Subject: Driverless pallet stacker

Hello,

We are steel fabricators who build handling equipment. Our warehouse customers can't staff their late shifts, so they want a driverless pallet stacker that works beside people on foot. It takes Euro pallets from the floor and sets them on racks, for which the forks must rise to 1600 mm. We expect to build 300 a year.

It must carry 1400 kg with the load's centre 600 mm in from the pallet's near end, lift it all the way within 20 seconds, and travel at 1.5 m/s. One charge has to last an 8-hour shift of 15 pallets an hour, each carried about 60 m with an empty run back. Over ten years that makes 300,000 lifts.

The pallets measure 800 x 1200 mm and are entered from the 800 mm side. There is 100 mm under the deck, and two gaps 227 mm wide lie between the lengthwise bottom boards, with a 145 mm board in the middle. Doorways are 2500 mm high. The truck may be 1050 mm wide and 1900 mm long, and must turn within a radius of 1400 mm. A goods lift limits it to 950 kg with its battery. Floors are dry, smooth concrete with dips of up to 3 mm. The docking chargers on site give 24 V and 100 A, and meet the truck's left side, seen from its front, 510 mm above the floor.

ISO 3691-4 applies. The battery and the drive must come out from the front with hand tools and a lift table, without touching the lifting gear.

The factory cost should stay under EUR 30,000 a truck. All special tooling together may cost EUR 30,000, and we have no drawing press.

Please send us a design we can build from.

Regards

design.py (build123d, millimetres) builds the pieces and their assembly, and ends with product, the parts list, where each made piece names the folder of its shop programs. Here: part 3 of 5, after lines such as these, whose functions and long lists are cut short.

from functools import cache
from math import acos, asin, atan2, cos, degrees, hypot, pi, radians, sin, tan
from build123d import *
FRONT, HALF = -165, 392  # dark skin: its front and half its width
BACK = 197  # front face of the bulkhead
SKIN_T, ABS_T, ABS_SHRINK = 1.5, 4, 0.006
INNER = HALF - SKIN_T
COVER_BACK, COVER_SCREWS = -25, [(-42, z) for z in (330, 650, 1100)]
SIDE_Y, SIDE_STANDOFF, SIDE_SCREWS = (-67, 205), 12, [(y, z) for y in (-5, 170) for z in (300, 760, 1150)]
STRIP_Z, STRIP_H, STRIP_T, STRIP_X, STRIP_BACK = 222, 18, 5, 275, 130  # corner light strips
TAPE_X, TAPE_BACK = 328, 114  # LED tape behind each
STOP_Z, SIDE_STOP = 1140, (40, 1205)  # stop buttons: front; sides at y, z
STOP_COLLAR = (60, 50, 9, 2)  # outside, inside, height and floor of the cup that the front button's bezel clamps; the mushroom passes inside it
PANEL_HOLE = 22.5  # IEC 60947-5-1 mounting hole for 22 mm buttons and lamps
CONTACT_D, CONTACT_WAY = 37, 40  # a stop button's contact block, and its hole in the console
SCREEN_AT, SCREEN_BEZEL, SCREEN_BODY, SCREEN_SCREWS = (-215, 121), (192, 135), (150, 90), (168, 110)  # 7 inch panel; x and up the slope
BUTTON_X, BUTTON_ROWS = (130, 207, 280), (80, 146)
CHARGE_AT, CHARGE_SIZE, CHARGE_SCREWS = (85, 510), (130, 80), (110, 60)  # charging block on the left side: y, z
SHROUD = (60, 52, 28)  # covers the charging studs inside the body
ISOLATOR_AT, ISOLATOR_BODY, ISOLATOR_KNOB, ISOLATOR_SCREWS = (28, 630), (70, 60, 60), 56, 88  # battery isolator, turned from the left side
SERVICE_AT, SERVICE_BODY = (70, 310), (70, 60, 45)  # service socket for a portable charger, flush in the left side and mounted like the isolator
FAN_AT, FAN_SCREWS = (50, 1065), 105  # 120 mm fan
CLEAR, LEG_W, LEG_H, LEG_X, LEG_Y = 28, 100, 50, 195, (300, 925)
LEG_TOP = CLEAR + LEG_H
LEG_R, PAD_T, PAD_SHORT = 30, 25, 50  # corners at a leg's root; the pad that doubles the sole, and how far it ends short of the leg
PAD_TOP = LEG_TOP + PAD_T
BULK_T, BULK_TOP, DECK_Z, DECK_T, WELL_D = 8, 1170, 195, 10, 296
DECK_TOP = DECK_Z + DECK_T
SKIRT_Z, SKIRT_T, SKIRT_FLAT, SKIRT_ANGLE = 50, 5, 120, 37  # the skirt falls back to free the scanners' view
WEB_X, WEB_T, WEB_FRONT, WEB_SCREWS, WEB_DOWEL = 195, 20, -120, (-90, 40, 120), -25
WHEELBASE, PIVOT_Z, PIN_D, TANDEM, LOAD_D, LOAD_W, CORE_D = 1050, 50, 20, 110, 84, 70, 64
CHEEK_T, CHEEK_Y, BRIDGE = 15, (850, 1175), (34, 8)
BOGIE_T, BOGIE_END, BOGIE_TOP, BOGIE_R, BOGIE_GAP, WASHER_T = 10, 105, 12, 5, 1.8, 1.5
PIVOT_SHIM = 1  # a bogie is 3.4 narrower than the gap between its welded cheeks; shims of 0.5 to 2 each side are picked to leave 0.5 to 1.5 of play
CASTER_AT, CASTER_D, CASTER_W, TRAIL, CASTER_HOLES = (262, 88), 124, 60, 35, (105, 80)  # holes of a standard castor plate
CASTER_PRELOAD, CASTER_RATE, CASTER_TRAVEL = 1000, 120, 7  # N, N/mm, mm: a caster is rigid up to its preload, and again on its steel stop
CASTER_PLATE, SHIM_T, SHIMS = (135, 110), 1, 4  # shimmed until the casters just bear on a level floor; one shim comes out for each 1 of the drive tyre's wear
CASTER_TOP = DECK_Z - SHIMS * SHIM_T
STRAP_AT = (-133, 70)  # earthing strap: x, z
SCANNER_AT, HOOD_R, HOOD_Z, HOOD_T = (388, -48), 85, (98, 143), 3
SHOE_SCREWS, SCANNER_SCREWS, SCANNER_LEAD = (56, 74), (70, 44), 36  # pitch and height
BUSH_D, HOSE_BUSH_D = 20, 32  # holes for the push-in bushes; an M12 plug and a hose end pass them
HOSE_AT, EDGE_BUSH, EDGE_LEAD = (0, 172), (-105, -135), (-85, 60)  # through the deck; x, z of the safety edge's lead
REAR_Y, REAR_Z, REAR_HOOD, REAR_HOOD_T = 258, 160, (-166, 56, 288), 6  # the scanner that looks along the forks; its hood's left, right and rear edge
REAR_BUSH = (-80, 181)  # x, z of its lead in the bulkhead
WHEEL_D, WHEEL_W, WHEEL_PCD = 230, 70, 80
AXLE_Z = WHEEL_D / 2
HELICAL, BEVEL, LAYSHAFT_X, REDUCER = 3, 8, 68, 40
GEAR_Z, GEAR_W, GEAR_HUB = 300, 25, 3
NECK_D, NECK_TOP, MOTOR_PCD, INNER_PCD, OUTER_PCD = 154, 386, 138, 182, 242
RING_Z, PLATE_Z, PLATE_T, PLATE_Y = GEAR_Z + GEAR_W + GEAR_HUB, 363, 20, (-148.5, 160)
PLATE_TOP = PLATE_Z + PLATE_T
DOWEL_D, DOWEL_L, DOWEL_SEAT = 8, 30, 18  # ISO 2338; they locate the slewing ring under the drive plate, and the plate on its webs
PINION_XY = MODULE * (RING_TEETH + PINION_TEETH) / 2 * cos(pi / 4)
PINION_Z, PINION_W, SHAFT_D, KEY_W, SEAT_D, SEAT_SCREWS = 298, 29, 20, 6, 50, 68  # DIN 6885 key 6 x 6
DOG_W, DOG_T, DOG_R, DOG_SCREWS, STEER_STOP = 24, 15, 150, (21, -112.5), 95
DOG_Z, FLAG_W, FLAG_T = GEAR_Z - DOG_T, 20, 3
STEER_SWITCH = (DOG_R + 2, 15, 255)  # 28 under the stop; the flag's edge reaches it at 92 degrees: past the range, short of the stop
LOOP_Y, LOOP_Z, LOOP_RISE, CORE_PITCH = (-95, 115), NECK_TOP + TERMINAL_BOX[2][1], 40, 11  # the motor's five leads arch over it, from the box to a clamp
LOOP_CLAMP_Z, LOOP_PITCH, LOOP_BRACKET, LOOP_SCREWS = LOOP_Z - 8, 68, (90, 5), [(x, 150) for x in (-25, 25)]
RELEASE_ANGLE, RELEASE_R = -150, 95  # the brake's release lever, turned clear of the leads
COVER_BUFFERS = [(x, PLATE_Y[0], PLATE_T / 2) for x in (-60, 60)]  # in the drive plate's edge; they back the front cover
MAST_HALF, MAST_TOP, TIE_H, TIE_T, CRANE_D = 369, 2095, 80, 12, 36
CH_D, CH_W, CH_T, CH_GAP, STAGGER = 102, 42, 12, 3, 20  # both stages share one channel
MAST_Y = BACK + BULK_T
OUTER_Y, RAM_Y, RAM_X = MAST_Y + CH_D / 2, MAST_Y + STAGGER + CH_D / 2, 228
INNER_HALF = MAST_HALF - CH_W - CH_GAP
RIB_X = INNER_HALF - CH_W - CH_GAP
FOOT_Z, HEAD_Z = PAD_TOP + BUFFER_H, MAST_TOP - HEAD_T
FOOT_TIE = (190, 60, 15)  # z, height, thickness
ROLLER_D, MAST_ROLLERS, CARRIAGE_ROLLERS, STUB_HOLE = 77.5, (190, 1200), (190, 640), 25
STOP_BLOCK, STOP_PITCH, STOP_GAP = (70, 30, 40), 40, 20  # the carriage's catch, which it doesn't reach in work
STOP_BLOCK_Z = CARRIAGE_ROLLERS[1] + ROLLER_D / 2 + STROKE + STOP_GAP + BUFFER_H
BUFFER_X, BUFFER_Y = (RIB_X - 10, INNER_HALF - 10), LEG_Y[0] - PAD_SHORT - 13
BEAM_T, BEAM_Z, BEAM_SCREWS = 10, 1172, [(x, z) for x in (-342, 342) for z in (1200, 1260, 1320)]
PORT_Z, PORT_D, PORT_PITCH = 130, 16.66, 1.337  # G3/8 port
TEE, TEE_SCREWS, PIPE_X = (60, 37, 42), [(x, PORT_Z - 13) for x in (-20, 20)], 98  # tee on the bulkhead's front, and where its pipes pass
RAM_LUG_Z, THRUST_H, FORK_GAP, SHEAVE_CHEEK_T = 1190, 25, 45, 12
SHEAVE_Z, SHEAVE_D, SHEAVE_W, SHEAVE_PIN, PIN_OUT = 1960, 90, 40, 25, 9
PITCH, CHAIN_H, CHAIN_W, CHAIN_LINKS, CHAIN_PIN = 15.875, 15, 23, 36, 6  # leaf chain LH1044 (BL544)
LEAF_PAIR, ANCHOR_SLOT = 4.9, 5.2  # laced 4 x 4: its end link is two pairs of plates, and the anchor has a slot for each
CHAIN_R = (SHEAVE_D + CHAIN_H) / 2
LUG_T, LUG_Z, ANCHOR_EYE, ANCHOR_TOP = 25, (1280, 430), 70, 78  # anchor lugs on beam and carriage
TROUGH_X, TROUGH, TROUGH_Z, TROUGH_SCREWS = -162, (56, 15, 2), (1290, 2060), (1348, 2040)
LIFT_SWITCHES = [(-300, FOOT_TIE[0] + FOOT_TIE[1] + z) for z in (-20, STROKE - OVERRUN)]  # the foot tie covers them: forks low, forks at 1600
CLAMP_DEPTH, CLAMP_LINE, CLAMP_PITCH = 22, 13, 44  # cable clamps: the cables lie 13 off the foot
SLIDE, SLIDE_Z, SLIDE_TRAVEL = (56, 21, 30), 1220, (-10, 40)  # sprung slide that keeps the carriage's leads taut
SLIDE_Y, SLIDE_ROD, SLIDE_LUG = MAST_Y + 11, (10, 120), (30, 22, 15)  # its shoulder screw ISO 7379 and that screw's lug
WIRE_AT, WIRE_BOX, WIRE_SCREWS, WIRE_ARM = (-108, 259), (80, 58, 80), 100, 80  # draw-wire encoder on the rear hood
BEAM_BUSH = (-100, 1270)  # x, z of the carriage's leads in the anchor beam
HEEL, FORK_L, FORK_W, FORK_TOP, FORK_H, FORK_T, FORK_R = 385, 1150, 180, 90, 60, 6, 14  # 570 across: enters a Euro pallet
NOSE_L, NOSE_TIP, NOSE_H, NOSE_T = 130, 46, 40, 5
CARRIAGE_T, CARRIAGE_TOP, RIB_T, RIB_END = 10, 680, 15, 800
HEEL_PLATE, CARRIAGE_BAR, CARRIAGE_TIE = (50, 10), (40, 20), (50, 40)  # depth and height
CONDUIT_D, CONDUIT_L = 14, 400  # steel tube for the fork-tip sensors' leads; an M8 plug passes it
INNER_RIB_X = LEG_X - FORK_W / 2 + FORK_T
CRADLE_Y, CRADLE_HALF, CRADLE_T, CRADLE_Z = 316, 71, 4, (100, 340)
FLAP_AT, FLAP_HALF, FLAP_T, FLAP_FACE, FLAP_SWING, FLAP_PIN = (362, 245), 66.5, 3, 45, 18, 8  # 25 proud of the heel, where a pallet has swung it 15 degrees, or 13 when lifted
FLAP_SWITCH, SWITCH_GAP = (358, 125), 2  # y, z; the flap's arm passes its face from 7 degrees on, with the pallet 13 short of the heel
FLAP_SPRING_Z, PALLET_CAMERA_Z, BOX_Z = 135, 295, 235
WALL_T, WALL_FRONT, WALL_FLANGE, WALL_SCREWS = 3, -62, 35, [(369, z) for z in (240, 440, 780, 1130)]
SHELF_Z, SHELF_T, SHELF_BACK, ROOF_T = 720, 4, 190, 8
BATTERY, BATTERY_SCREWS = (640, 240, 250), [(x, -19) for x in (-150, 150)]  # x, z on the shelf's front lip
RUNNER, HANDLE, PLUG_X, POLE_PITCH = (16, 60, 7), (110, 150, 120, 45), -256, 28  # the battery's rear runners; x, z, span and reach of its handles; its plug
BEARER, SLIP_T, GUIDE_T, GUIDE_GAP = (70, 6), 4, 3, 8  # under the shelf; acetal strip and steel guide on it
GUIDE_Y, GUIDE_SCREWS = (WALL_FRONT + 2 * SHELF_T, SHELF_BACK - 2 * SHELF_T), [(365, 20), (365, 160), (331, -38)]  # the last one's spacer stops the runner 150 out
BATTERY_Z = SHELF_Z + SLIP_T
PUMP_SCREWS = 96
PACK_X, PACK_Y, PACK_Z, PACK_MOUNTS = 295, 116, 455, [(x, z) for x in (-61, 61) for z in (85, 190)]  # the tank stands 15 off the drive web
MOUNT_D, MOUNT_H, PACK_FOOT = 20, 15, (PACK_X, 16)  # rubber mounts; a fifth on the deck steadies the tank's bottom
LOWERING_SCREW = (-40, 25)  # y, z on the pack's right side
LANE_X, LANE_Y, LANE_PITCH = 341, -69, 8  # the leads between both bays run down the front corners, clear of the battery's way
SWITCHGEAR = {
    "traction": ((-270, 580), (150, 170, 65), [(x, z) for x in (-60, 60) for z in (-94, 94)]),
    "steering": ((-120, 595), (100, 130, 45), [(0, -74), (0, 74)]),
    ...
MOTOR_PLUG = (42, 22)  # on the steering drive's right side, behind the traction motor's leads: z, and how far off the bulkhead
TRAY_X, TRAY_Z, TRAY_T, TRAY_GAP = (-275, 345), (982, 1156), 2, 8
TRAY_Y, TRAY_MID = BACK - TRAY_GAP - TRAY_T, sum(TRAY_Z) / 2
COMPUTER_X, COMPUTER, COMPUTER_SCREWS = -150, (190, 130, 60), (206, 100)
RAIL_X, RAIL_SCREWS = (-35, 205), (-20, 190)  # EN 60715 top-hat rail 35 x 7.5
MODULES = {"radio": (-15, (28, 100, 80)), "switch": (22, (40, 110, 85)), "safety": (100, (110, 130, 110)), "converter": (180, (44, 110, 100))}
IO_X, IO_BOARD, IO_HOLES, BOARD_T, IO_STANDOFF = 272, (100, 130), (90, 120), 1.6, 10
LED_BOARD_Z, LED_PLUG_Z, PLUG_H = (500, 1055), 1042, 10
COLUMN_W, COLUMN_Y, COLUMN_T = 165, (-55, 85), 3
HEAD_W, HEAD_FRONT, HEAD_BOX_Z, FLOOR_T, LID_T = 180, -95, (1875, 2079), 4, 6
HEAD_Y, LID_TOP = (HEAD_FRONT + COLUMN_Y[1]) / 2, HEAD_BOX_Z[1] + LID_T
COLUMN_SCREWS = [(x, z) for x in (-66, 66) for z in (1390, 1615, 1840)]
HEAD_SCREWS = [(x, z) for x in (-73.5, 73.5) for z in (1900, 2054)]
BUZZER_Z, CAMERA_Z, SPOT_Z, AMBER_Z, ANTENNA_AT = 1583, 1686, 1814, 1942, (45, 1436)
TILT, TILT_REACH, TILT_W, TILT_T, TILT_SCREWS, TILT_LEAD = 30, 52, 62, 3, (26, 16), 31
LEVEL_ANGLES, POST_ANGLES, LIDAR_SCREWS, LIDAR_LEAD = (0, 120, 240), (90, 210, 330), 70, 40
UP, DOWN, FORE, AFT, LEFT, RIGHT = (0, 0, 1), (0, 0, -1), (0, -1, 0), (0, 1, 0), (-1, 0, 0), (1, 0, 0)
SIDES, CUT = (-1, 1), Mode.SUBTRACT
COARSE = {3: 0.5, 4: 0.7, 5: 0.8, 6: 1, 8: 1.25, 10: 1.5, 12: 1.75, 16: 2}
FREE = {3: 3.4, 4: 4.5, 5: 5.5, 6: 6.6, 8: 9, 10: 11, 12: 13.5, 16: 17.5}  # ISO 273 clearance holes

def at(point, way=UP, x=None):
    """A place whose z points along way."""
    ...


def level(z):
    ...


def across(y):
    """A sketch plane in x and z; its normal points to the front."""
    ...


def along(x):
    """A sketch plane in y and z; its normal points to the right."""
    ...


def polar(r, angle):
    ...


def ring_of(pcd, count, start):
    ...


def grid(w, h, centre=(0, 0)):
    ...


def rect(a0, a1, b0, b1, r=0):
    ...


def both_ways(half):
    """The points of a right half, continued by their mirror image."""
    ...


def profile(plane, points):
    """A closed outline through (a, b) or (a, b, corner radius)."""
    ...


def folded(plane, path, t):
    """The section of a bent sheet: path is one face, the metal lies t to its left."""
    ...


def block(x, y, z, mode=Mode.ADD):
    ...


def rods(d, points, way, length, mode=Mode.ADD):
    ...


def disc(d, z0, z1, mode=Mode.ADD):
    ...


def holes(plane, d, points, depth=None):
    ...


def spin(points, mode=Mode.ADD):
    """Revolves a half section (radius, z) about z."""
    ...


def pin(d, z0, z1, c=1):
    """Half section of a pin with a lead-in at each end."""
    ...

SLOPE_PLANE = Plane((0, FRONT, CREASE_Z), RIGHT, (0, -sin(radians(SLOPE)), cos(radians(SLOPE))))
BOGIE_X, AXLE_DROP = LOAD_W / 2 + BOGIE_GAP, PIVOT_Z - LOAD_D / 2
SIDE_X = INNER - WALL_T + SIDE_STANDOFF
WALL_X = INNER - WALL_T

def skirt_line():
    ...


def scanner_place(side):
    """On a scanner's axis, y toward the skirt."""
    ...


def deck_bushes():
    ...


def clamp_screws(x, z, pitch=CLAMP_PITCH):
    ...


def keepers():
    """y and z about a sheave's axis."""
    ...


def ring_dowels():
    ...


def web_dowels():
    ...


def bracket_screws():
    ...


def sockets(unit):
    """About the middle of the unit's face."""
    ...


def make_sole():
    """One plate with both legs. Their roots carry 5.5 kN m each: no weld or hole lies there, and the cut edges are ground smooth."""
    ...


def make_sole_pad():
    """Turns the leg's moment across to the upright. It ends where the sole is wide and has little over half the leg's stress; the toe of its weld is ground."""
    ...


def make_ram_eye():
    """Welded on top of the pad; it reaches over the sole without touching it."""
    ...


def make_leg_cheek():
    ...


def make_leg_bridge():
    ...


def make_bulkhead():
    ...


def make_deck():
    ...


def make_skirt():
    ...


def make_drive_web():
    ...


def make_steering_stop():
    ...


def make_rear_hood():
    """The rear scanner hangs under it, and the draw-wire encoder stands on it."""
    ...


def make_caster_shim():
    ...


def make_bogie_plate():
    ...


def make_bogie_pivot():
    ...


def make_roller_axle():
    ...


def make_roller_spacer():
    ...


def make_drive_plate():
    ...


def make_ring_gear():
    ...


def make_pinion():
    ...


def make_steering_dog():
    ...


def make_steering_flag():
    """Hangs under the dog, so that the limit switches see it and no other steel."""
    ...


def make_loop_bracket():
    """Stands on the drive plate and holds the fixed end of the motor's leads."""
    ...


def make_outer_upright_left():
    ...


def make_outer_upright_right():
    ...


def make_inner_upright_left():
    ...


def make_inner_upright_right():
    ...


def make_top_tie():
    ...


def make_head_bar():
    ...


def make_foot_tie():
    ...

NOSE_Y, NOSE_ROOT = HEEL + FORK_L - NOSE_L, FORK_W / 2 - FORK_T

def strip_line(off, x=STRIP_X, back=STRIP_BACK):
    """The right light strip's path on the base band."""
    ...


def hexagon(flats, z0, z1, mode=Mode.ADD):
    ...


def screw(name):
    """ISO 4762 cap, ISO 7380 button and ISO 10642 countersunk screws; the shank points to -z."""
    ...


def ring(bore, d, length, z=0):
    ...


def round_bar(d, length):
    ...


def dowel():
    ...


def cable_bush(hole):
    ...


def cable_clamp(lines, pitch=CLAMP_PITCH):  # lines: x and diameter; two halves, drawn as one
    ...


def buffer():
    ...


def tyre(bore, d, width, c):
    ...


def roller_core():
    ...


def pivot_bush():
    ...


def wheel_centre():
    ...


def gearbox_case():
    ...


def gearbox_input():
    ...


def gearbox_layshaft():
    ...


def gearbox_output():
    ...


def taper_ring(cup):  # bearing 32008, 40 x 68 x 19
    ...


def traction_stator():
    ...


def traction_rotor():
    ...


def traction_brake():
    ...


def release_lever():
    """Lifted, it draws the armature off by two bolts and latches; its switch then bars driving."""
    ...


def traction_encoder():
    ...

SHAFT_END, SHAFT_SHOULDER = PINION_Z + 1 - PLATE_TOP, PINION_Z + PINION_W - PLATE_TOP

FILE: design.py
def flanged_case(d, top, room):
    """Stands on the drive plate with its bearing neck down through it."""
    with BuildPart() as p:
        extrude(profile(Plane.XY, rect(-42, 42, -42, 42, 8)), 12)
        disc(SEAT_D - 0.05, -48, 0)
        disc(d, 12, top)
        disc(25.1, -48, 20, CUT)
        disc(room, 20, top - 15, CUT)
        disc(14.2, top - 15, top - 5 * (room < 60), CUT)
        holes(Plane.XY, FREE[6], grid(SEAT_SCREWS, SEAT_SCREWS))
    return p.part


def keyed_shaft(d, top):
    with BuildPart() as p:
        spin([(3, SHAFT_END), (SHAFT_D / 2 - 0.02, SHAFT_END), (SHAFT_D / 2 - 0.02, SHAFT_SHOULDER), (12.5, SHAFT_SHOULDER), (12.5, 21), (d / 2, 21), (d / 2, top), (7.2, top), (7.2, top - 8), (0, top - 8), (0, SHAFT_END + 16), (3, SHAFT_END + 16)])
        block((6.5, SHAFT_D / 2 + 2.5), (0.02 - KEY_W / 2, KEY_W / 2 - 0.02), (SHAFT_END + 2, SHAFT_SHOULDER - 2))
    return p.part


def steering_stator():
    with BuildPart() as p:
        extrude(profile(level(107), rect(-30, 30, -30, 30, 7)), 130)
        disc(14.2, 107, 215, CUT)
        disc(36, 120, 200, CUT)
    return p.part


def steering_rotor():
    with BuildPart() as p:
        spin([(0, 63), (7, 63), (7, 122), (17.6, 122), (17.6, 198), (7, 198), (7, 213), (0, 213)])
    return p.part


def slewing_ring(outer):
    race = [(106, 12), (110, 17.5), (106, 23)]
    with BuildPart() as p:
        if outer:
            spin([(106.2, 1), (135, 1), (135, PLATE_Z - RING_Z), (106.2, PLATE_Z - RING_Z)] + [(r + 0.2, z) for r, z in reversed(race)])
            holes(Plane.XY, 12, ring_of(OUTER_PCD, 8, 22.5))
            rods(DOWEL_D, [(x, y, PLATE_Z - RING_Z) for x, y in ring_dowels()], DOWN, DOWEL_SEAT, CUT)
        else:
            spin([(NECK_D / 2, 0), (106, 0), *race, (106, 34), (NECK_D / 2, 34)])
            holes(Plane.XY, FREE[10], ring_of(INNER_PCD, 8, 22.5))
    return p.part


def caster_plate():
    w, h = CASTER_PLATE
    with BuildPart() as p:
        extrude(profile(level(CASTER_TOP), rect(-w / 2, w / 2, -h / 2, h / 2, 12)), -8)
        disc(100, CASTER_TOP - 23, CASTER_TOP - 8)
        disc(80.2, CASTER_TOP - 23, CASTER_TOP - 10, CUT)
        holes(level(CASTER_TOP), FREE[10], grid(*CASTER_HOLES))
    return p.part


def caster_fork():
    w, hub, crown, rocker = CASTER_W / 2 + 2, CASTER_D / 2, CASTER_TOP - 23.2, 135
    with BuildPart() as p:
        extrude(profile(Plane.YZ, [(-42, crown, 6), (-42, 125, 10), (TRAIL - 10, hub - 24, 18), (TRAIL + 26, hub - 10, 18), (TRAIL + 20, 136, 6), (72, 140, 2), (72, crown, 6)]), w + 6, both=True)
        block((-w, w), (-50, 80), (0, crown - 8), CUT)
        disc(80, crown, CASTER_TOP - 10.2)
        block((-w, w), (18, 66), (rocker - 6, rocker))
        rods(40, [(0, 44, rocker)], UP, crown - 8 - rocker)  # the rocker's preloaded spring of cellular polyurethane
        rods(10, [(s * (w - 7), TRAIL - 8, rocker + CASTER_TRAVEL) for s in SIDES], UP, crown - 8 - rocker - CASTER_TRAVEL)  # its steel stops
        rods(20, [(-w - 10, TRAIL, hub)], RIGHT, 2 * w + 20)
    return p.part


def roller_hub():  # with the weld-in pivot that it is sold with
    s = STUB_HOLE / 2 - 0.1
    with BuildPart() as p:
        spin([(0, -10), (s - 1, -10), (s, -9), (s, 0), (25, 0), (25, 6), (27.5, 6), (27.5, 30.5), (0, 30.5)])
        rods(7.5, [(-6, 0, 28.9)], RIGHT, 12)  # side-thrust roller
    return p.part


def leaf_chain():
    r, w = CHAIN_H / 2, CHAIN_W / 2
    with BuildSketch(Plane.YZ) as plate:
        with Locations((0, 0), (0, PITCH)):
            Circle(r - 0.1)
        Rectangle(11, PITCH, align=(Align.CENTER, Align.MIN))
    with BuildPart() as pair:
        for s in SIDES:
            extrude(Pos(s * LEAF_PAIR, 0, 0) * plate.sketch, LEAF_PAIR / 2, both=True)
            extrude(Pos(s * (1.75 * LEAF_PAIR + 0.1), 0, PITCH) * plate.sketch, LEAF_PAIR / 4, both=True)
        extrude(Pos(0, 0, PITCH) * plate.sketch, LEAF_PAIR / 2 - 0.1, both=True)
        rods(CHAIN_PIN, [(-w, 0, k * PITCH) for k in (1, 2)], RIGHT, CHAIN_W)
    with BuildPart() as p:
        with Locations(*[(0, 0, k * PITCH) for k in range(0, CHAIN_LINKS, 2)]):
            add(pair.part)
        holes(Plane.YZ, CHAIN_PIN + 0.1, [(0, 0)])
    return p.part


# ================================================================ bought hydraulics
def pack_manifold():
    foot = BACK - MOUNT_H - PACK_Y
    with BuildPart() as p:
        block((-65, 65), (-65, foot), (0, 50))
        extrude(profile(across(foot), rect(-71, 71, 50, 205, 6)), 5)
        holes(Plane.XZ, FREE[6], PACK_MOUNTS)
        rods(36, [(-25, -65, 25)], FORE, 55)  # coil of the lowering valve
        rods(22, [(30, -65, 25)], FORE, 30)  # relief valve
        rods(20, [(54, -65, 25)], FORE, 45)  # pressure sensor
        rods(14, [(65, *LOWERING_SCREW)], RIGHT, 6)  # manual lowering screw, with a hexagon socket
        rods(6, [(65, *LOWERING_SCREW)], RIGHT, 6, CUT)
        rods(22, [(-65, HOSE_AT[1] - PACK_Y - 4, 25)], LEFT, 24)  # pressure port G3/8
        rods(6, [(x, y, 50) for x, y in grid(PUMP_SCREWS, PUMP_SCREWS)], DOWN, 16, CUT)
        disc(110, -15, 0)  # spigot of the tank
        disc(60, -70, 0)  # gear pump
        disc(16, -215, -70)  # suction pipe
    return p.part


def pack_motor():
    with BuildPart() as p:
        spin([(0, 50), (54, 50), (54, 228, 8), (0, 228)])
        extrude(profile(level(50), rect(-56, 56, -56, 56, 8)), 8)
        holes(level(50), FREE[6], grid(PUMP_SCREWS, PUMP_SCREWS))
        block((-24, 24), (-100, -45), (120, 190))  # start solenoid
        rods(12, [(s * 13, -100, 165) for s in SIDES], FORE, 12)
    return p.part


def pack_tank():
    low, foot = DECK_TOP + MOUNT_H - PACK_Z, PACK_FOOT[1] - PACK_Y
    with BuildPart() as p:
        extrude(profile(Plane.XY, rect(-65, 65, -85, 72, 18)), low)
        extrude(profile(level(low), rect(-20, 20, foot - 12, -70, 10)), 5)  # foot; its hole has a steel sleeve
        extrude(profile(level(-15), rect(-62, 62, -82, 69, 15)), low + 18, mode=CUT)
        holes(Plane.XY, FREE[6], [(0, foot)])
        disc(109.97, -15, 0, CUT)
        rods(18, [(0, -75, 0)], UP, 6)  # breather
    return p.part


def ram_fitting():
    with BuildPart() as p:
        disc(PORT_D, -11, 0)
        hexagon(22, 0, 22)
        disc(17, 22, 45)
        disc(7, -11, 45, CUT)
    return p.part


def hose_tee():
    (w, depth, h), (x, y) = TEE, HOSE_AT
    with BuildPart() as p:
        block((-w / 2, w / 2), (BACK - depth, BACK), (PORT_Z + 20 - h, PORT_Z + 20))
        rods(17, [(-50, y, PORT_Z)], RIGHT, 100)
        rods(7, [(-50, y, PORT_Z)], RIGHT, 100, CUT)
        rods(7, [(x, y, PORT_Z)], UP, 20, CUT)
        holes(across(BACK), FREE[6], TEE_SCREWS)
    return p.part


def breather():
    with BuildPart() as p:
        disc(5, -4, 0)
        hexagon(8, 0, 3)
        disc(7, 3, 7)
    return p.part


# ================================================================ bought electrics
def flanged_box(size, screws, m, plugs=(), plug_d=12, flange=4):
    """A unit that stands on z = 0 with ears for its screws; plugs on its face."""
    w, h, depth = size
    a, b = (max(s / 2, max(abs(p[k]) for p in screws) + m + 1) for k, s in enumerate((w, h)))
    with BuildPart() as p:
        extrude(profile(Plane.XY, rect(-a, a, -b, b, 4)), flange)
        extrude(profile(Plane.XY, rect(-w / 2, w / 2, -h / 2, h / 2, 5)), depth)
        holes(Plane.XY, FREE[m], screws)
        if plugs:
            rods(plug_d, [(x, y, depth) for x, y in plugs], UP, PLUG_H)
    return p.part


def switchgear(name):
    return flanged_box(SWITCHGEAR[name][1], SWITCHGEAR[name][2], 6, sockets(name).values(), 16)


def steering_drive():
    with BuildPart() as p:
        add(switchgear("steering"))
        rods(16, [(SWITCHGEAR["steering"][1][0] / 2, *MOTOR_PLUG)], RIGHT, PLUG_H)
    return p.part


def rail_module(name):
    w, h, depth = MODULES[name][1]
    with BuildPart() as p:
        extrude(profile(level(3), rect(-w / 2, w / 2, -h / 2, h / 2, 3)), depth)
        extrude(profile(Plane.YZ, both_ways([(17.5, 7.5), (17.5, 6.5), (16.9, 6.5), (17.6, 4), (17.6, 3)])), w, both=True, mode=CUT)
        rods(11, [(x, y, depth + 3) for x, y in sockets(name).values()], UP, PLUG_H)
    return p.part


def din_rail():
    with BuildPart() as p:
        extrude(folded(along(RAIL_X[0]), both_ways([(13.5, 0), (13.5, 6.5), (17.5, 6.5)]), 1), RAIL_X[1] - RAIL_X[0])
        holes(Plane.XY, FREE[4], [(x, 0) for x in RAIL_SCREWS])
    return p.part


def battery():
    (w, depth, h), (out, length, thick), (x, z, span, reach) = BATTERY, RUNNER, HANDLE
    with BuildPart() as p:
        extrude(profile(Plane.XY, rect(-w / 2, w / 2, WALL_FRONT, WALL_FRONT + depth, 8)), h)
        block((-w / 2 - out, w / 2 + out), (WALL_FRONT + depth - length, WALL_FRONT + depth), (0, thick))
        for s in SIDES:
            rods(16, [(s * x + e * span / 2, WALL_FRONT, z) for e in SIDES], FORE, reach)
            rods(20, [(s * x - span / 2 - 12, WALL_FRONT - reach, z)], RIGHT, span + 24)
        for a, b in BATTERY_SCREWS:  # tabs
            extrude(profile(across(WALL_FRONT), rect(a - 15, a + 15, b - SLIP_T - 10, 30, 5)), 4)
            rods(FREE[6], [(a, WALL_FRONT, b - SLIP_T)], FORE, 4, CUT)
        block((PLUG_X - 45, PLUG_X + 45), (WALL_FRONT - 50, WALL_FRONT), (110, 220))  # socket
        rods(10, [(*pole(s)[:2], 110) for s in SIDES], UP, 42, CUT)
    return p.part


def battery_plug():  # pulls off downward by its grip
    with BuildPart() as p:
        block((PLUG_X - 42, PLUG_X + 42), (WALL_FRONT - 48, WALL_FRONT - 4), (30, 110))
        block((PLUG_X - 35, PLUG_X + 35), (WALL_FRONT - 70, WALL_FRONT - 48), (40, 52))
        rods(10, [(*pole(s)[:2], 110) for s in SIDES], UP, 40)  # contact pins
    return p.part


def isolator():  # z = 0 on the wall's inner face
    w, h, depth = ISOLATOR_BODY
    screws = clamp_screws(0, 0, ISOLATOR_SCREWS)
    with BuildPart() as p:
        add(flanged_box(ISOLATOR_BODY, screws, 6))
        rods(16, [(x, -h / 2, depth / 2) for x in (-20, 0, 20)], FORE, PLUG_H)  # booted studs
        disc(ISOLATOR_KNOB, -SIDE_STANDOFF - SKIN_T, 0)
        extrude(profile(level(-SIDE_STANDOFF - SKIN_T), rect(-6, 6, -25, 25, 4)), -12)  # handle
    return p.part


def service_socket():  # z = 0 on the wall's inner face
    (w, h, depth), face = SERVICE_BODY, -SIDE_STANDOFF - SKIN_T
    with BuildPart() as p:
        add(flanged_box(SERVICE_BODY, clamp_screws(0, 0, ISOLATOR_SCREWS), 6, [(0, sockets("charge")["out_on"][1])], 16))
        rods(16, [(x, h / 2, depth / 4) for x in (-20, 20)], AFT, PLUG_H)  # booted studs
        disc(ISOLATOR_KNOB, face, 0)
        spin(rect(ISOLATOR_KNOB / 2 - 4, ISOLATOR_KNOB / 2 - 3, face, face + 3), CUT)
    return p.part


def charge_block():
    (w, h), proud, (a, b, deep) = CHARGE_SIZE, 28, SHROUD
    with BuildPart() as p:
        extrude(profile(Plane.XY, rect(-w / 2, w / 2, -h / 2, h / 2, 10)), proud)
        extrude(profile(Plane.XY, rect(-a / 2, a / 2, -b / 2, b / 2, 5)), -deep)
        with Locations(*[(x, y, proud) for x, y in grid(*CHARGE_SCREWS)]):
            CounterBoreHole(FREE[6] / 2, 5.5, 15)
        for s in SIDES:
            block((-45, 45), (s * 6, s * 26), (proud - 6, proud), CUT)
        rods(8, [(0, s * 16, -16) for s in SIDES], UP, 38, CUT)
    return p.part

def charge_contact():
    with BuildPart() as p:
        block((-45, 45), (-10, 10), (22, 29))
        disc(8, -16, 22)
    return p.part


def fan():
    with BuildPart() as p:
        extrude(profile(Plane.XY, rect(-60, 60, -60, 60, 6)), 25)
        holes(Plane.XY, 114, [(0, 0)])
        disc(44, 0, 23)
        with PolarLocations(38, 7):
            with Locations(Location((0, 0, 12), (35, 0, 0))):
                Box(34, 26, 1.5)
        for a, b in ((58, 2), (2, 58)):
            block((-a, a), (-b, b), (0, 2))
        holes(Plane.XY, FREE[4], grid(FAN_SCREWS, FAN_SCREWS))
    return p.part


def fan_guard():
    with BuildPart() as p:
        with BuildSketch():
            for r in range(58, 0, -7):
                Circle(r)
                Circle(r - 1.5, mode=CUT)
            for a in (45, 135):
                Rectangle(FAN_SCREWS * 2**0.5, 3, rotation=a)
            with GridLocations(FAN_SCREWS, FAN_SCREWS, 2, 2):
                Circle(4.5)
                Circle(FREE[4] / 2, mode=CUT)
        extrude(amount=1.5)
    return p.part


def proximity_switch():  # M12 x 1 barrel, its face at z = 0
    with BuildPart() as p:
        spin(pin(12, -70, 0, 0.6))
    return p.part


def tip_sensor():
    with BuildPart() as p:
        spin(pin(12, -50, 0, 0.6))
    return p.part


def hex_spacer(length):
    with BuildPart() as p:
        hexagon(10, 0, length)
        disc(6, -12, 0)
        disc(6, length - 14, length, CUT)
    return p.part


def wire_eye():
    with BuildPart() as p:
        disc(6, -10, 0)
        hexagon(10, 0, 8)
    return p.part


def earthing_strap():
    with BuildPart() as p:
        extrude(profile(Plane.XY, rect(-7, 7, -STRAP_AT[1], 10, 3)), 3)
        holes(Plane.XY, FREE[6], [(0, 0)])
    return p.part


def safety_edge():
    end = 262
    with BuildPart() as p:
        extrude(folded(level(SKIRT_Z), both_ways([skirt_line()[3], (end, FRONT + SKIN_T + (end - SKIRT_FLAT) * tan(radians(SKIRT_ANGLE)))]), -10), 16)
    return p.part


def scanner_body():
    with BuildPart() as p:
        extrude(profile(Plane.XY, rect(-53, 53, -51, 51, 22)), -50)
        rods(5, [(x, y, 0) for x, y in grid(*SCANNER_SCREWS)], DOWN, 9, CUT)
    return p.part


def scanner_window():
    with BuildPart() as p:
        spin([(0, -50), (50, -50), (52, -80, 4), (0, -80)])
    return p.part


def lidar_base():
    with BuildPart() as p:
        disc(103, 0, 16)
        rods(5, [(0, s * LIDAR_SCREWS / 2, 0) for s in SIDES], UP, 10, CUT)
    return p.part


def lidar_head():
    with BuildPart() as p:
        spin([(0, 16), (50, 16), (50, 72, 5), (0, 72)])
    return p.part


def panel_part(face):
    """A lamp or button for a 22 mm hole; face: the half section of what shows."""
    with BuildPart() as p:
        spin([(0, -30), (11, -30), (11, 0), *face])
    return p.part


def stop_button():
    return panel_part([(14.5, 0), (14.5, 8), (11, 8), (11, 12), (19, 12), (19, 22, 5), (0, 24)])


def stop_collar():
    d, bore, height, floor = STOP_COLLAR
    with BuildPart() as p:
        spin([(PANEL_HOLE / 2, 0), (d / 2, 0), (d / 2, height, 1.5), (bore / 2, height, 1.5), (bore / 2, floor), (PANEL_HOLE / 2, floor)])
    return p.part


def contact_block():  # screws onto the button's stem; its lead plugs in
    with BuildPart() as p:
        spin([(0, -52), (CONTACT_D / 2, -52, 2), (CONTACT_D / 2, -18, 2), (11, -18), (11, -30), (0, -30)])
    return p.part


def push_button():
    return panel_part([(15, 0), (15, 6, 2), (11.5, 6), (11.5, 8, 1), (0, 8)])


def turn_switch(blade):
    with BuildPart() as p:
        add(panel_part([(15, 0), (15, 7, 2), (0, 7)]))
        extrude(profile(Plane.YZ, rect(-11, 11, 6, blade[0], 4)), blade[1] / 2, both=True)
    return p.part


def antenna():
    with BuildPart() as p:
        extrude(profile(Plane.XY, rect(-40, 40, -22, 22, 12)), 29)
        fillet(p.edges().group_by(Axis.Z)[-1], 8)
        disc(22, -30, 0)
    return p.part


def touch_panel():
    (w, h), (a, b) = SCREEN_BEZEL, SCREEN_BODY
    with BuildPart() as p:
        extrude(profile(Plane.XY, rect(-w / 2, w / 2, -h / 2, h / 2, 12)), 8)
        extrude(profile(Plane.XY, rect(-a / 2, a / 2, -b / 2, b / 2, 10)), -28)
        block((-79, 79), (-45, 45), (6.5, 8), CUT)
        rods(4, [(x, y, 0) for x, y in grid(*SCREEN_SCREWS)], UP, 6.5, CUT)
    return p.part


def touch_glass():
    with BuildPart() as p:
        block((-79, 79), (-45, 45), (6.5, 7.8))
    return p.part


def camera():
    with BuildPart() as p:
        extrude(profile(level(-25), rect(-TILT_W / 2, TILT_W / 2, -35, 35, 10)), 50)
        disc(44, 22, 25, CUT)
        for s in SIDES:
            rods(5, [(s * TILT_W / 2, 0, 0)], (-s, 0, 0), 9, CUT)
        rods(5, [(s * 20, -15, -25) for s in SIDES], UP, 9, CUT)
    return p.part


def spot_lamp():
    with BuildPart() as p:
        spin([(0, -25), (29, -25, 10), (29, 25), (26, 25), (26, 22), (0, 22)])
        rods(18, [(-TILT_W / 2, 0, 0)], RIGHT, TILT_W)
        for s in SIDES:
            rods(5, [(s * TILT_W / 2, 0, 0)], (-s, 0, 0), 9, CUT)
    return p.part


def round_lens(d, top):
    with BuildPart() as p:
        spin([(0, 22), (d / 2, 22), (d / 2, top, top - 23), (0, top)])
    return p.part


def led_tape():
    with BuildPart() as p:
        extrude(folded(Plane.XY, strip_line(0.1, TAPE_X, TAPE_BACK), 1.4), 4, both=True)
    return p.part


# ================================================================ what is bought
# Screws and studs of the running gear, drive unit, mast and rams are set with medium thread locker.
STANDARD = {
    "Caster screw": "ISO4762 M10x25", "Shoe screw": "ISO7380 M6x12", "Scanner screw": "ISO7380 M5x10", "Rear scanner screw": "ISO7380 M5x12", "Strap screw": "ISO7380 M6x10",
    "Stop screw": "ISO10642 M10x30", "Retaining screw": "ISO4762 M10x30", "Rod bolt": "ISO4762 M12x35", "Beam screw": "ISO4762 M10x20", "Slide screw": "ISO4762 M5x35",
    "Ram screw": "ISO4762 M10x25", "Trough screw": "ISO7380 M5x8", "Clamp screw": "ISO4762 M5x30", "Wire encoder screw": "ISO4762 M5x12", "Guard screw": "ISO7380 M6x16",
    "Tee screw": "ISO4762 M6x45", "Wheel screw": "ISO4762 M12x25", "Gear screw": "ISO4762 M10x80", "Slewing screw": "ISO4762 M12x45", "Shelf screw": "ISO4762 M6x25", "Isolator screw": "ISO4762 M6x12",
    "Dog screw": "ISO4762 M8x35", "Loop screw": "ISO4762 M6x16", "Motor screw": "ISO4762 M8x25", "Reducer screw": "ISO4762 M6x25", "Pinion screw": "ISO4762 M6x16",
    "Plate screw": "ISO4762 M10x40", "Pack screw": "ISO4762 M6x12", "Switchgear screw": "ISO4762 M6x10", "Wall screw": "ISO4762 M6x10",
    "Battery screw": "ISO4762 M6x12", "Socket screw": "ISO4762 M6x12", "Electronics screw": "ISO4762 M6x16", "Computer screw": "ISO4762 M4x8", "Rail screw": "ISO7380 M4x6",
    "Board screw": "ISO7380 M3x6", "Fan screw": "ISO4762 M4x35", "Charge screw": "ISO4762 M6x20", "Box screw": "ISO4762 M4x8",
    "Spring seat screw": "ISO7380 M5x10", "Pallet camera screw": "ISO4762 M5x10", "Console screw": "ISO7380 M6x16", "Screen screw": "ISO7380 M4x10",
    "Column screw": "ISO4762 M8x16", "Column cover screw": "ISO7380 M5x8", "Bracket screw": "ISO7380 M5x10", "Tilt screw": "ISO4762 M5x10",
    "Lidar screw": "ISO4762 M5x16", "Cap screw": "ISO10642 M6x20", "Pump screw": "ISO4762 M6x20", "Band screw": "ISO7380 M5x8",
    "Front cover screw": "ISO7380 M5x8", "Panel screw": "ISO4762 M4x6", "Side cover screw": "ISO7380 M5x8",
}


def std(name):
    return screw(STANDARD[name])


def on_bulkhead(x, z, out=0):
    return at((x, BACK - out, z), FORE, RIGHT)


def on_tray(x, z=TRAY_MID, out=0):
    return at((x, TRAY_Y - out, z), FORE, RIGHT)


def on_slope(x, v, out=0):
    return SLOPE_PLANE.location * Pos(x, v, out)


def copies(*names):
    """"Pin" is Pin-1, "Pin 4" is Pin-1 to Pin-4, "Pin 3-6" is Pin-3 to Pin-6."""
    listed = []
    for name in names:
        kind, _, count = name.rpartition(" ")
        first, _, last = count.rpartition("-")
        listed += [f"{kind}-{k}" for k in range(int(first or 1), int(last) + 1)] if count[0].isdigit() else [name if name[-1].isdigit() else name + "-1"]
    return listed


def joined(how, *pairs):
    """Each pair: copies taken in step, the shorter list spread evenly over the longer."""
    joins = []
    for a, b in (map(copies, pair) for pair in pairs):
        count = max(len(a), len(b))
        joins += [[a[k * len(a) // count], b[k * len(b) // count], how] for k in range(count)]
    return joins


def put(way, travel, *names):
    return {"put": [c for n in names for c in ([n] if n[0] == "@" else copies(n))], "from": list(way), "travel": travel}


def group(name, first, *steps):
    return {"group": name, "steps": [{"put": copies(*first.split(", "))}, *steps]}


def thread(male, d, spots, way, length, pitch=None):
    return [{"male": male, "d": d, "pitch": pitch or COARSE[d], "from": list(p), "to": list(Vector(p) + Vector(way) * length)} for p in spots]


def made(material, finish, *names):
    return {n: {"folder": n.lower().replace(" ", "_"), "material": material, "finish": finish} for n in names}


def unit(title, parts, threads=None):
    """A bought unit; parts: name -> grams, finish."""
    return {n: {"bought": title, "grams": g, "finish": finish, **({"threads": threads[n]} if n in (threads or {}) else {}),
                **({"material": finish.split()[-1]} if finish.endswith("rubber") else {})} for n, (g, finish) in parts.items()}


def socket(name, use):
    x, z = sockets(name)[use]
    if name in SWITCHGEAR:
        (a, b), size, _ = SWITCHGEAR[name]
        return a + x, BACK - size[2] - PLUG_H, b + z
    a, out = {"computer": (COMPUTER_X, COMPUTER[2] + PLUG_H), "board": (IO_X, IO_STANDOFF - TRAY_T + BOARD_T)}.get(name) or (MODULES[name][0], MODULES[name][1][2] + 3 + PLUG_H)
    return a + x, TRAY_Y - out, TRAY_MID + z


def pole(side):
    """Where a lead leaves the battery's plug: plus on the right, minus on the left, and the bus ahead of them."""
    return PLUG_X + side * POLE_PITCH / 2, WALL_FRONT - (25 if side else 39), BATTERY_Z + 30


def lane(side, out, ahead):
    return side * (LANE_X + out * LANE_PITCH), LANE_Y - ahead * LANE_PITCH


def cable(d, finish, *way, bend=None):
    """way: corners, each rounded to bend, or to three and a half diameters. A name among them is the body that holds what follows ("free": none);
    a dict moves on from the last corner along the axes that it names."""
    corners, body = [], "frame"
    for step in way:
        if isinstance(step, str):
            body = step
            continue
        p = Vector([step.get(a, v) for a, v in zip("xyz", corners[-1][1])]) if isinstance(step, dict) else Vector(step)
        if not corners or (p - corners[-1][1]).length > 0.1:
            corners.append((body, p))
    ways = [(b - a).normalized() for (_, a), (_, b) in zip(corners, corners[1:])]
    through = [(*corners[0], ways[0])]
    for (body, p), come, go in zip(corners[1:], ways, ways[1:]):
        half, r = radians(come.get_angle(go)) / 2, bend or 3.5 * d
        if half < 0.01:
            through.append((body, p, go))
        else:
            through += [(body, p - come * r * tan(half), come), (body, p + (go - come).normalized() * (r / cos(half) - r), (come + go).normalized()), (body, p + go * r * tan(half), go)]
    through.append((*corners[-1], ways[-1]))
    return {"d": d, "finish": finish, "through": [[body, [round(v, 1) for v in p], [round(v, 3) for v in w]] for body, p, w in through if body != "free"]}


def patch(d, finish, a, y, b):
    """Out of one socket, across in the plane y, and into the other."""
    return cable(d, finish, a, dict(y=y), (b[0], y, b[2]), b)


def riser(d, finish, a, lane, *way):
    """From a socket in the upper bay to the upright lane at x, y, and on from there."""
    return cable(d, finish, a, dict(y=lane[1]), dict(x=lane[0]), *way)


def over_the_mast(rising, r, falling):
    """Two runs of one cable, joined by a half turn of radius r over a sheave or the pulley."""
    x = rising["through"][-1][1][0]
    turn = [["inner mast", [x, RAM_Y - r * c, SHEAVE_Z + r * s], [0, s, c]] for c, s in (polar(1, a) for a in range(0, 181, 45))]
    return {**rising, "through": rising["through"] + turn + falling["through"]}


if __name__ == "__main__":
    FLIP = Rot(180, 0, 0)
    bogies = [Pos(s * LEG_X, WHEELBASE, PIVOT_Z) for s in SIDES]
    load_axles = [b * at((0, e * TANDEM / 2, -AXLE_DROP), RIGHT, AFT) for b in bogies for e in SIDES]
    load_bearings = [a * Pos(0, 0, z) for a in load_axles for z in (-LOAD_W / 2, LOAD_W / 2 - 14)]
    casters = [Pos(s * CASTER_AT[0], CASTER_AT[1], 0) for s in SIDES]
    caster_axles = [c * at((0, TRAIL, CASTER_D / 2), RIGHT) for c in casters]
    axle, motor = at((0, 0, AXLE_Z), RIGHT, AFT), Pos(0, 0, NECK_TOP)
    tapers = [axle * Pos(0, 0, 16), axle * Pos(0, 0, 102) * FLIP]
    seats = [Pos(s * PINION_XY, PINION_XY, PLATE_TOP) for s in (1, -1)]  # gear motor, encoder
    rams = [Pos(s * RAM_X, RAM_Y, 0) for s in SIDES]
    inward = [r * Rot(0, 0, a) for r, a in zip(rams, (0, 180))]  # x toward the middle
    both_sides = lambda z: [Location((0, 0, z), (0, a, 0)) for a in (180, 0)]  # a flat piece of the right side, turned over for the left
    rollers = [at((s * x, y, z), (s, 0, 0), AFT) for x, y, zs in ((INNER_HALF, OUTER_Y, MAST_ROLLERS), (RIB_X, RAM_Y, CARRIAGE_ROLLERS)) for s in SIDES for z in zs]
    stop_blocks = [Pos(s * (INNER_HALF - CH_T - STOP_BLOCK[1] / 2), RAM_Y, STOP_BLOCK_Z) for s in SIDES]
    sheaves = [at((s * RAM_X, RAM_Y, SHEAVE_Z), (s, 0, 0), AFT) for s in SIDES]
    sheave_bearings = [w * Pos(0, 0, z) for w in sheaves for z in (-SHEAVE_W / 2, SHEAVE_W / 2 - 17)]
    PIN_HEAD = FORK_GAP / 2 + SHEAVE_CHEEK_T
    keeper_pins = [[at((s * (RAM_X + PIN_HEAD + 0.5), RAM_Y + y, SHEAVE_Z + z), (-s, 0, 0)) for y, z in keepers()] for s in SIDES]
    anchors = [Pos(s * RAM_X, RAM_Y + e * CHAIN_R, z + LUG_T) for e, z in zip(SIDES, LUG_Z) for s in SIDES]  # beam, then carriage
    anchor_eyes = [a * at((0, 0, ANCHOR_EYE), (-s, 0, 0)) for a, s in zip(anchors, SIDES * 2)]
    forks = [Pos(s * LEG_X, 0, 0) for s in SIDES]
    flap, pallet_camera = Pos(0, *FLAP_AT), at((0, CRADLE_Y + CRADLE_T + 25, PALLET_CAMERA_Z), AFT, LEFT)
    spring_seats = [at((0, y, FLAP_SPRING_Z), way) for y, way in ((CRADLE_Y + CRADLE_T, AFT), (FLAP_AT[0] + FLAP_FACE, FORE))]
    TIP_Z = FORK_TOP - FORK_T - NOSE_H / 2
    switches = [at((s * STEER_SWITCH[0], *STEER_SWITCH[1:]), (-s, 0, 0)) for s in SIDES] + [at((x, MAST_Y + 3, z), AFT) for x, z in LIFT_SWITCHES]
    switches += [at((FLAP_HALF + SWITCH_GAP, *FLAP_SWITCH), LEFT)] + [f * at((0, NOSE_Y + NOSE_L - 1, TIP_Z), AFT) for f in forks]
    behind_face = (WEB_X + WEB_T - STEER_SWITCH[0] + 6,) * 2 + (BULK_T + 9,) * 2 + (INNER_RIB_X + RIB_T - FLAP_HALF - SWITCH_GAP + 6,) + (NOSE_T + 5,) * 2
    switch_nuts = [w * Pos(0, 0, -z) for w, z in zip(switches, behind_face)]
    conduits = [(INNER_RIB_X + RIB_T + CONDUIT_D / 2, HEEL), (INNER_RIB_X + CONDUIT_D / 2, CHEEK_Y[0])]  # x and y: along the inner rib, then on its tail
    BAR_Y = HEEL - CARRIAGE_BAR[0]
    slide, wire_arm = Pos(TROUGH_X, SLIDE_Y, 0), at((WIRE_AT[0], BAR_Y, CARRIAGE_TOP + CARRIAGE_BAR[1] / 2), FORE)
    clamps = [slide * at((0, SLIDE[1] / 2, SLIDE_Z + SLIDE[2] / 2), AFT, LEFT), at((TROUGH_X, BAR_Y, CARRIAGE_TOP + CARRIAGE_BAR[1] / 2), FORE, RIGHT),
              at((0, LOOP_Y[1] + CLAMP_LINE, LOOP_CLAMP_Z), FORE, RIGHT)]
    LOOP = {"encoder": (-2, 6), "w": (-1, 9), "v": (0, 9), "u": (1, 9), "speed": (2, 6)}  # the motor's leads: place in the row, diameter
    wire_box = Pos(*WIRE_AT, REAR_Z + REAR_HOOD_T)
    guide_screws = [Pos(x, y, BATTERY_Z) for a, y in GUIDE_SCREWS for x in (-a, a)]
    pack, pack_mounts = Pos(PACK_X, PACK_Y, PACK_Z), [on_bulkhead(PACK_X + x, PACK_Z + z) for x, z in PACK_MOUNTS] + [Pos(*PACK_FOOT, DECK_TOP)]
    scanners = [scanner_place(s) * Pos(0, 0, HOOD_Z[1] - HOOD_T) for s in SIDES]
    rear_scanner = Location((0, REAR_Y, REAR_Z), (0, 0, 180))
    charger, fan_place = at((-INNER, *CHARGE_AT), LEFT, AFT), at((WALL_X, *FAN_AT), LEFT, AFT)
    isolator_place, service_place = (at((-WALL_X, *place), RIGHT, AFT) for place in (ISOLATOR_AT, SERVICE_AT))
    lens = at((0, FRONT + SKIN_T, 0), FORE, RIGHT)
    strips = [Location((0, 0, STRIP_Z), (0, 180, 0)), Pos(0, 0, STRIP_Z)]
    buttons = [on_slope(x, v) for v in BUTTON_ROWS for x in BUTTON_X]
    stops = [at((0, FRONT - STOP_COLLAR[3], STOP_Z), FORE)] + [at((s * (SIDE_X + SKIN_T), *SIDE_STOP), (s, 0, 0)) for s in SIDES]
    column_parts = [at((0, COLUMN_Y[0], BUZZER_Z), FORE)] + [at((s * x, y, z), (s, 0, 0), UP) for x, y, z in ((COLUMN_W / 2, *ANTENNA_AT), (HEAD_W / 2, HEAD_Y, AMBER_Z)) for s in SIDES]
    panel_nuts = [p * Pos(0, 0, -t - 5) for places, t in ((stops[:1], STOP_COLLAR[3] + SKIN_T), (stops[1:], SKIN_T), (buttons, ABS_T), (column_parts, COLUMN_T)) for p in places]
    head = Pos(0, HEAD_Y, 0)
    cover_nuts = [at((s * WALL_X, y, z), (-s, 0, 0)) for s in SIDES for y, z in COVER_SCREWS] + [at((x, COLUMN_Y[1] - COLUMN_T, z), FORE) for x, z in COLUMN_SCREWS + HEAD_SCREWS]
    cover_nuts += [at((x, COLUMN_Y[0] + COLUMN_T, z), AFT) for x, z in bracket_screws()]
    large_nuts = [charger * at((x, y, -WALL_T), DOWN) for x, y in grid(*CHARGE_SCREWS)]
    large_nuts += [place * at((x, y, -WALL_T), DOWN) for place in (isolator_place, service_place) for x, y in clamp_screws(0, 0, ISOLATOR_SCREWS)]
    large_nuts += [at((x, WALL_FRONT + SHELF_T, SHELF_Z + z), AFT) for x, z in BATTERY_SCREWS]
    bushes = [Pos(x, y, DECK_TOP) for x, y in deck_bushes()] + [on_bulkhead(*REAR_BUSH), at((BEAM_BUSH[0], MAST_Y - BEAM_T, BEAM_BUSH[1]), FORE)]
    bushes += [at((0, COLUMN_Y[0], z + TILT_LEAD), FORE) for z in (CAMERA_Z, SPOT_Z)] + [head * Pos(LIDAR_LEAD, 0, LID_TOP)]

    def many(shape, places):
        return [place * shape for place in places]

    assembly = Compound(children=[
        # chassis and outer mast
        make_sole(),  # Sole-1
        *many(make_sole_pad(), both_sides(LEG_TOP + PAD_T / 2)),  # Sole pad
        *many(make_ram_eye(), [r * Pos(0, 0, PAD_TOP) for r in rams]),  # Ram eye
        *many(make_leg_cheek(), [b * Pos(e * (LEG_W + CHEEK_T) / 2, 0, 0) for b in bogies for e in SIDES]),  # Leg cheek
        *many(make_leg_bridge(), [Pos(s * LEG_X, y, LEG_TOP - BRIDGE[1]) for s in SIDES for y in (LEG_Y[1] + BRIDGE[0] / 2, CHEEK_Y[1] - BRIDGE[0] / 2)]),  # Leg bridge
        Pos(0, BACK, 0) * make_bulkhead(),  # Bulkhead-1
        Pos(0, 0, DECK_Z) * make_deck(),  # Deck-1
        make_skirt(),  # Skirt-1
        *many(make_drive_web(), [Pos(s * (WEB_X + WEB_T / 2), 0, 0) for s in SIDES]),  # Drive web
        *many(make_steering_stop(), both_sides(GEAR_Z - DOG_T / 2 - 2)),  # Steering stop
        Pos(0, 0, REAR_Z) * make_rear_hood(),  # Rear hood-1
        Pos(-MAST_HALF, OUTER_Y, 0) * make_outer_upright_left(),  # Outer upright left-1
        Pos(MAST_HALF, OUTER_Y, 0) * make_outer_upright_right(),  # Outer upright right-1
        Pos(0, MAST_Y, 0) * make_top_tie(),  # Top tie-1
        *many(buffer(), [Pos(s * x, BUFFER_Y, PAD_TOP) for x in BUFFER_X for s in SIDES] + [b * FLIP for b in stop_blocks] + [Pos(0, 0, PLATE_Z) * at(p, FORE) for p in COVER_BUFFERS]),  # Buffer
        *many(cable_bush(BUSH_D), bushes),  # Cable bush
        Pos(*HOSE_AT, DECK_TOP) * cable_bush(HOSE_BUSH_D),  # Hose bush-1
        *many(cable_clamp([(-4, 6), (4, 6)]), clamps[:2]),  # Cable clamp
        clamps[2] * cable_clamp([(k * CORE_PITCH, d) for k, d in LOOP.values()], LOOP_PITCH),  # Loop clamp-1
        *many(std("Clamp screw"), [c * Pos(x, y, CLAMP_DEPTH) for c, pitch in zip(clamps[1:], (CLAMP_PITCH, LOOP_PITCH)) for x, y in clamp_screws(0, 0, pitch)]),  # Clamp screw
        on_bulkhead(*STRAP_AT) * earthing_strap(),  # Earthing strap-1
        on_bulkhead(*STRAP_AT, 3) * std("Strap screw"),  # Strap screw-1
        safety_edge(),  # Safety edge-1
        # bogies and casters
        *many(make_bogie_plate(), [b * Pos(e * (BOGIE_X + BOGIE_T / 2), 0, 0) for b in bogies for e in SIDES]),  # Bogie plate
        *many(pivot_bush(), [b * at((e * (BOGIE_X + BOGIE_T), 0, 0), (e, 0, 0)) for b in bogies for e in SIDES]),  # Pivot bush
        *many(ring(PIN_D + 0.1, 28, PIVOT_SHIM), [b * at((e * LEG_W / 2, 0, 0), (-e, 0, 0)) for b in bogies for e in SIDES]),  # Pivot shim
        *many(make_bogie_pivot(), [b * at((0, 0, 0), RIGHT, AFT) for b in bogies]),  # Bogie pivot
        *many(round_bar(5, LEG_H), [b * Pos(e * (LEG_W + CHEEK_T) / 2, 0, CLEAR - PIVOT_Z) for b in bogies for e in SIDES]),  # Pivot pin
        *many(make_roller_axle(), load_axles),  # Roller axle
        *many(round_bar(5, 36), [a * at((0, -17, e * (BOGIE_X + BOGIE_T / 2)), AFT) for a in load_axles for e in SIDES]),  # Axle pin
        *many(roller_core(), load_axles),  # Roller core
        *many(tyre(CORE_D, LOAD_D, LOAD_W, 3), load_axles),  # Roller tyre
        *many(ring(20, 28.6, 14), load_bearings),  # Roller inner ring
        *many(ring(28.8, 47, 14), load_bearings),  # Roller outer ring
        *many(make_roller_spacer(), [a * Pos(0, 0, 14 - LOAD_W / 2) for a in load_axles]),  # Roller spacer
        *many(ring(PIN_D + 0.1, 28, WASHER_T), [a * Pos(0, 0, z) for a in load_axles for z in (-LOAD_W / 2 - WASHER_T, LOAD_W / 2)]),  # Roller washer
        *many(make_caster_shim(), [c * Pos(0, 0, CASTER_TOP + k * SHIM_T) for k in reversed(range(SHIMS)) for c in casters]),  # Caster shim
        *many(caster_plate(), casters),  # Caster plate
        *many(caster_fork(), casters),  # Caster fork
        *many(ring(20.1, 96, CASTER_W, -CASTER_W / 2), caster_axles),  # Caster hub
        *many(tyre(96, CASTER_D, CASTER_W, 6), caster_axles),  # Caster tyre
        *many(ring(10.7, 16.6, 2.5), [c * at((x, y, CASTER_TOP - 8), DOWN) for c in casters for x, y in grid(*CASTER_HOLES)]),  # Caster washer
        *many(std("Caster screw"), [c * at((x, y, CASTER_TOP - 10.5), DOWN) for c in casters for x, y in grid(*CASTER_HOLES)]),  # Caster screw
        # drive unit
        gearbox_case(),  # Gearbox case-1
        gearbox_input(),  # Gearbox input-1
        Pos(LAYSHAFT_X, 0, 0) * gearbox_layshaft(),  # Gearbox layshaft-1
        axle * gearbox_output(),  # Wheel shaft-1
        *many(taper_ring(True), tapers),  # Taper cup
        *many(taper_ring(False), tapers),  # Taper cone
        axle * ring(40.1, 62, 7, 8),  # Shaft seal-1
        axle * wheel_centre(),  # Wheel centre-1
        axle * tyre(190, WHEEL_D, WHEEL_W, 6),  # Drive tyre-1
        *many(std("Wheel screw"), [axle * at((x, y, -22), DOWN) for x, y in ring_of(WHEEL_PCD, 5, 0)]),  # Wheel screw
        motor * traction_stator(),  # Traction stator-1
        motor * traction_rotor(),  # Traction rotor-1
        motor * traction_brake(),  # Traction brake-1
        motor * Rot(0, 0, RELEASE_ANGLE) * release_lever(),  # Brake release lever-1
        motor * traction_encoder(),  # Traction encoder-1
        *many(std("Motor screw"), [motor * Pos(x, y, 12) for x, y in ring_of(MOTOR_PCD, 4, 45)]),  # Motor screw
        Pos(0, 0, GEAR_Z) * make_ring_gear(),  # Ring gear-1
        Pos(0, 0, DOG_Z) * make_steering_dog(),  # Steering dog-1
        Pos(0, 0, DOG_Z) * make_steering_flag(),  # Steering flag-1
        *many(std("Dog screw"), [at((s * DOG_SCREWS[0], DOG_SCREWS[1], DOG_Z - FLAG_T), DOWN) for s in SIDES]),  # Dog screw
        Pos(0, 0, RING_Z) * slewing_ring(False),  # Slewing inner ring-1
        Pos(0, 0, RING_Z) * slewing_ring(True),  # Slewing outer ring-1
        *many(std("Gear screw"), [Pos(x, y, RING_Z + 34) for x, y in ring_of(INNER_PCD, 8, 22.5)]),  # Gear screw
        Pos(0, 0, PLATE_Z) * make_drive_plate(),  # Drive plate-1
        make_loop_bracket(),  # Loop bracket-1
        *many(std("Loop screw"), [Pos(x, y, PLATE_TOP + LOOP_BRACKET[1]) for x, y in LOOP_SCREWS]),  # Loop screw
        *many(dowel(), [Pos(x, y, PLATE_Z - DOWEL_SEAT + 1) for x, y in ring_dowels() + web_dowels()]),  # Dowel
        *many(std("Slewing screw"), [Pos(x, y, PLATE_TOP) for x, y in ring_of(OUTER_PCD, 8, 22.5)]),  # Slewing screw
        *many(std("Plate screw"), [Pos(s * (WEB_X + WEB_T / 2), y, PLATE_TOP) for s in SIDES for y in WEB_SCREWS]),  # Plate screw
        seats[0] * flanged_case(80, 107, 66),  # Steering reducer-1
        seats[0] * keyed_shaft(64, 70),  # Steering shaft-1
        seats[0] * steering_stator(),  # Steering stator-1
        seats[0] * steering_rotor(),  # Steering rotor-1
        seats[1] * flanged_case(58, 65, 44),  # Steering encoder-1
        seats[1] * keyed_shaft(42, 30),  # Encoder shaft-1

        *many(std("Reducer screw"), [seat * Pos(x, y, 12) for seat in seats for x, y in grid(SEAT_SCREWS, SEAT_SCREWS)]),  # Reducer screw
        *many(make_pinion(), [m * Pos(0, 0, PINION_Z - PLATE_TOP) for m in seats]),  # Pinion
        *many(ring(6.4, 30, 3), [m * Pos(0, 0, PINION_Z - PLATE_TOP - 3) for m in seats]),  # Pinion washer
        *many(std("Pinion screw"), [m * Pos(0, 0, PINION_Z - PLATE_TOP - 3) * FLIP for m in seats]),  # Pinion screw
        # inner mast, rams and chains
        Pos(-INNER_HALF, RAM_Y, 0) * make_inner_upright_left(),  # Inner upright left-1
        Pos(INNER_HALF, RAM_Y, 0) * make_inner_upright_right(),  # Inner upright right-1
        Pos(0, RAM_Y, HEAD_Z) * make_head_bar(),  # Head bar-1
        Pos(0, MAST_Y + STAGGER, FOOT_TIE[0]) * make_foot_tie(),  # Foot tie-1
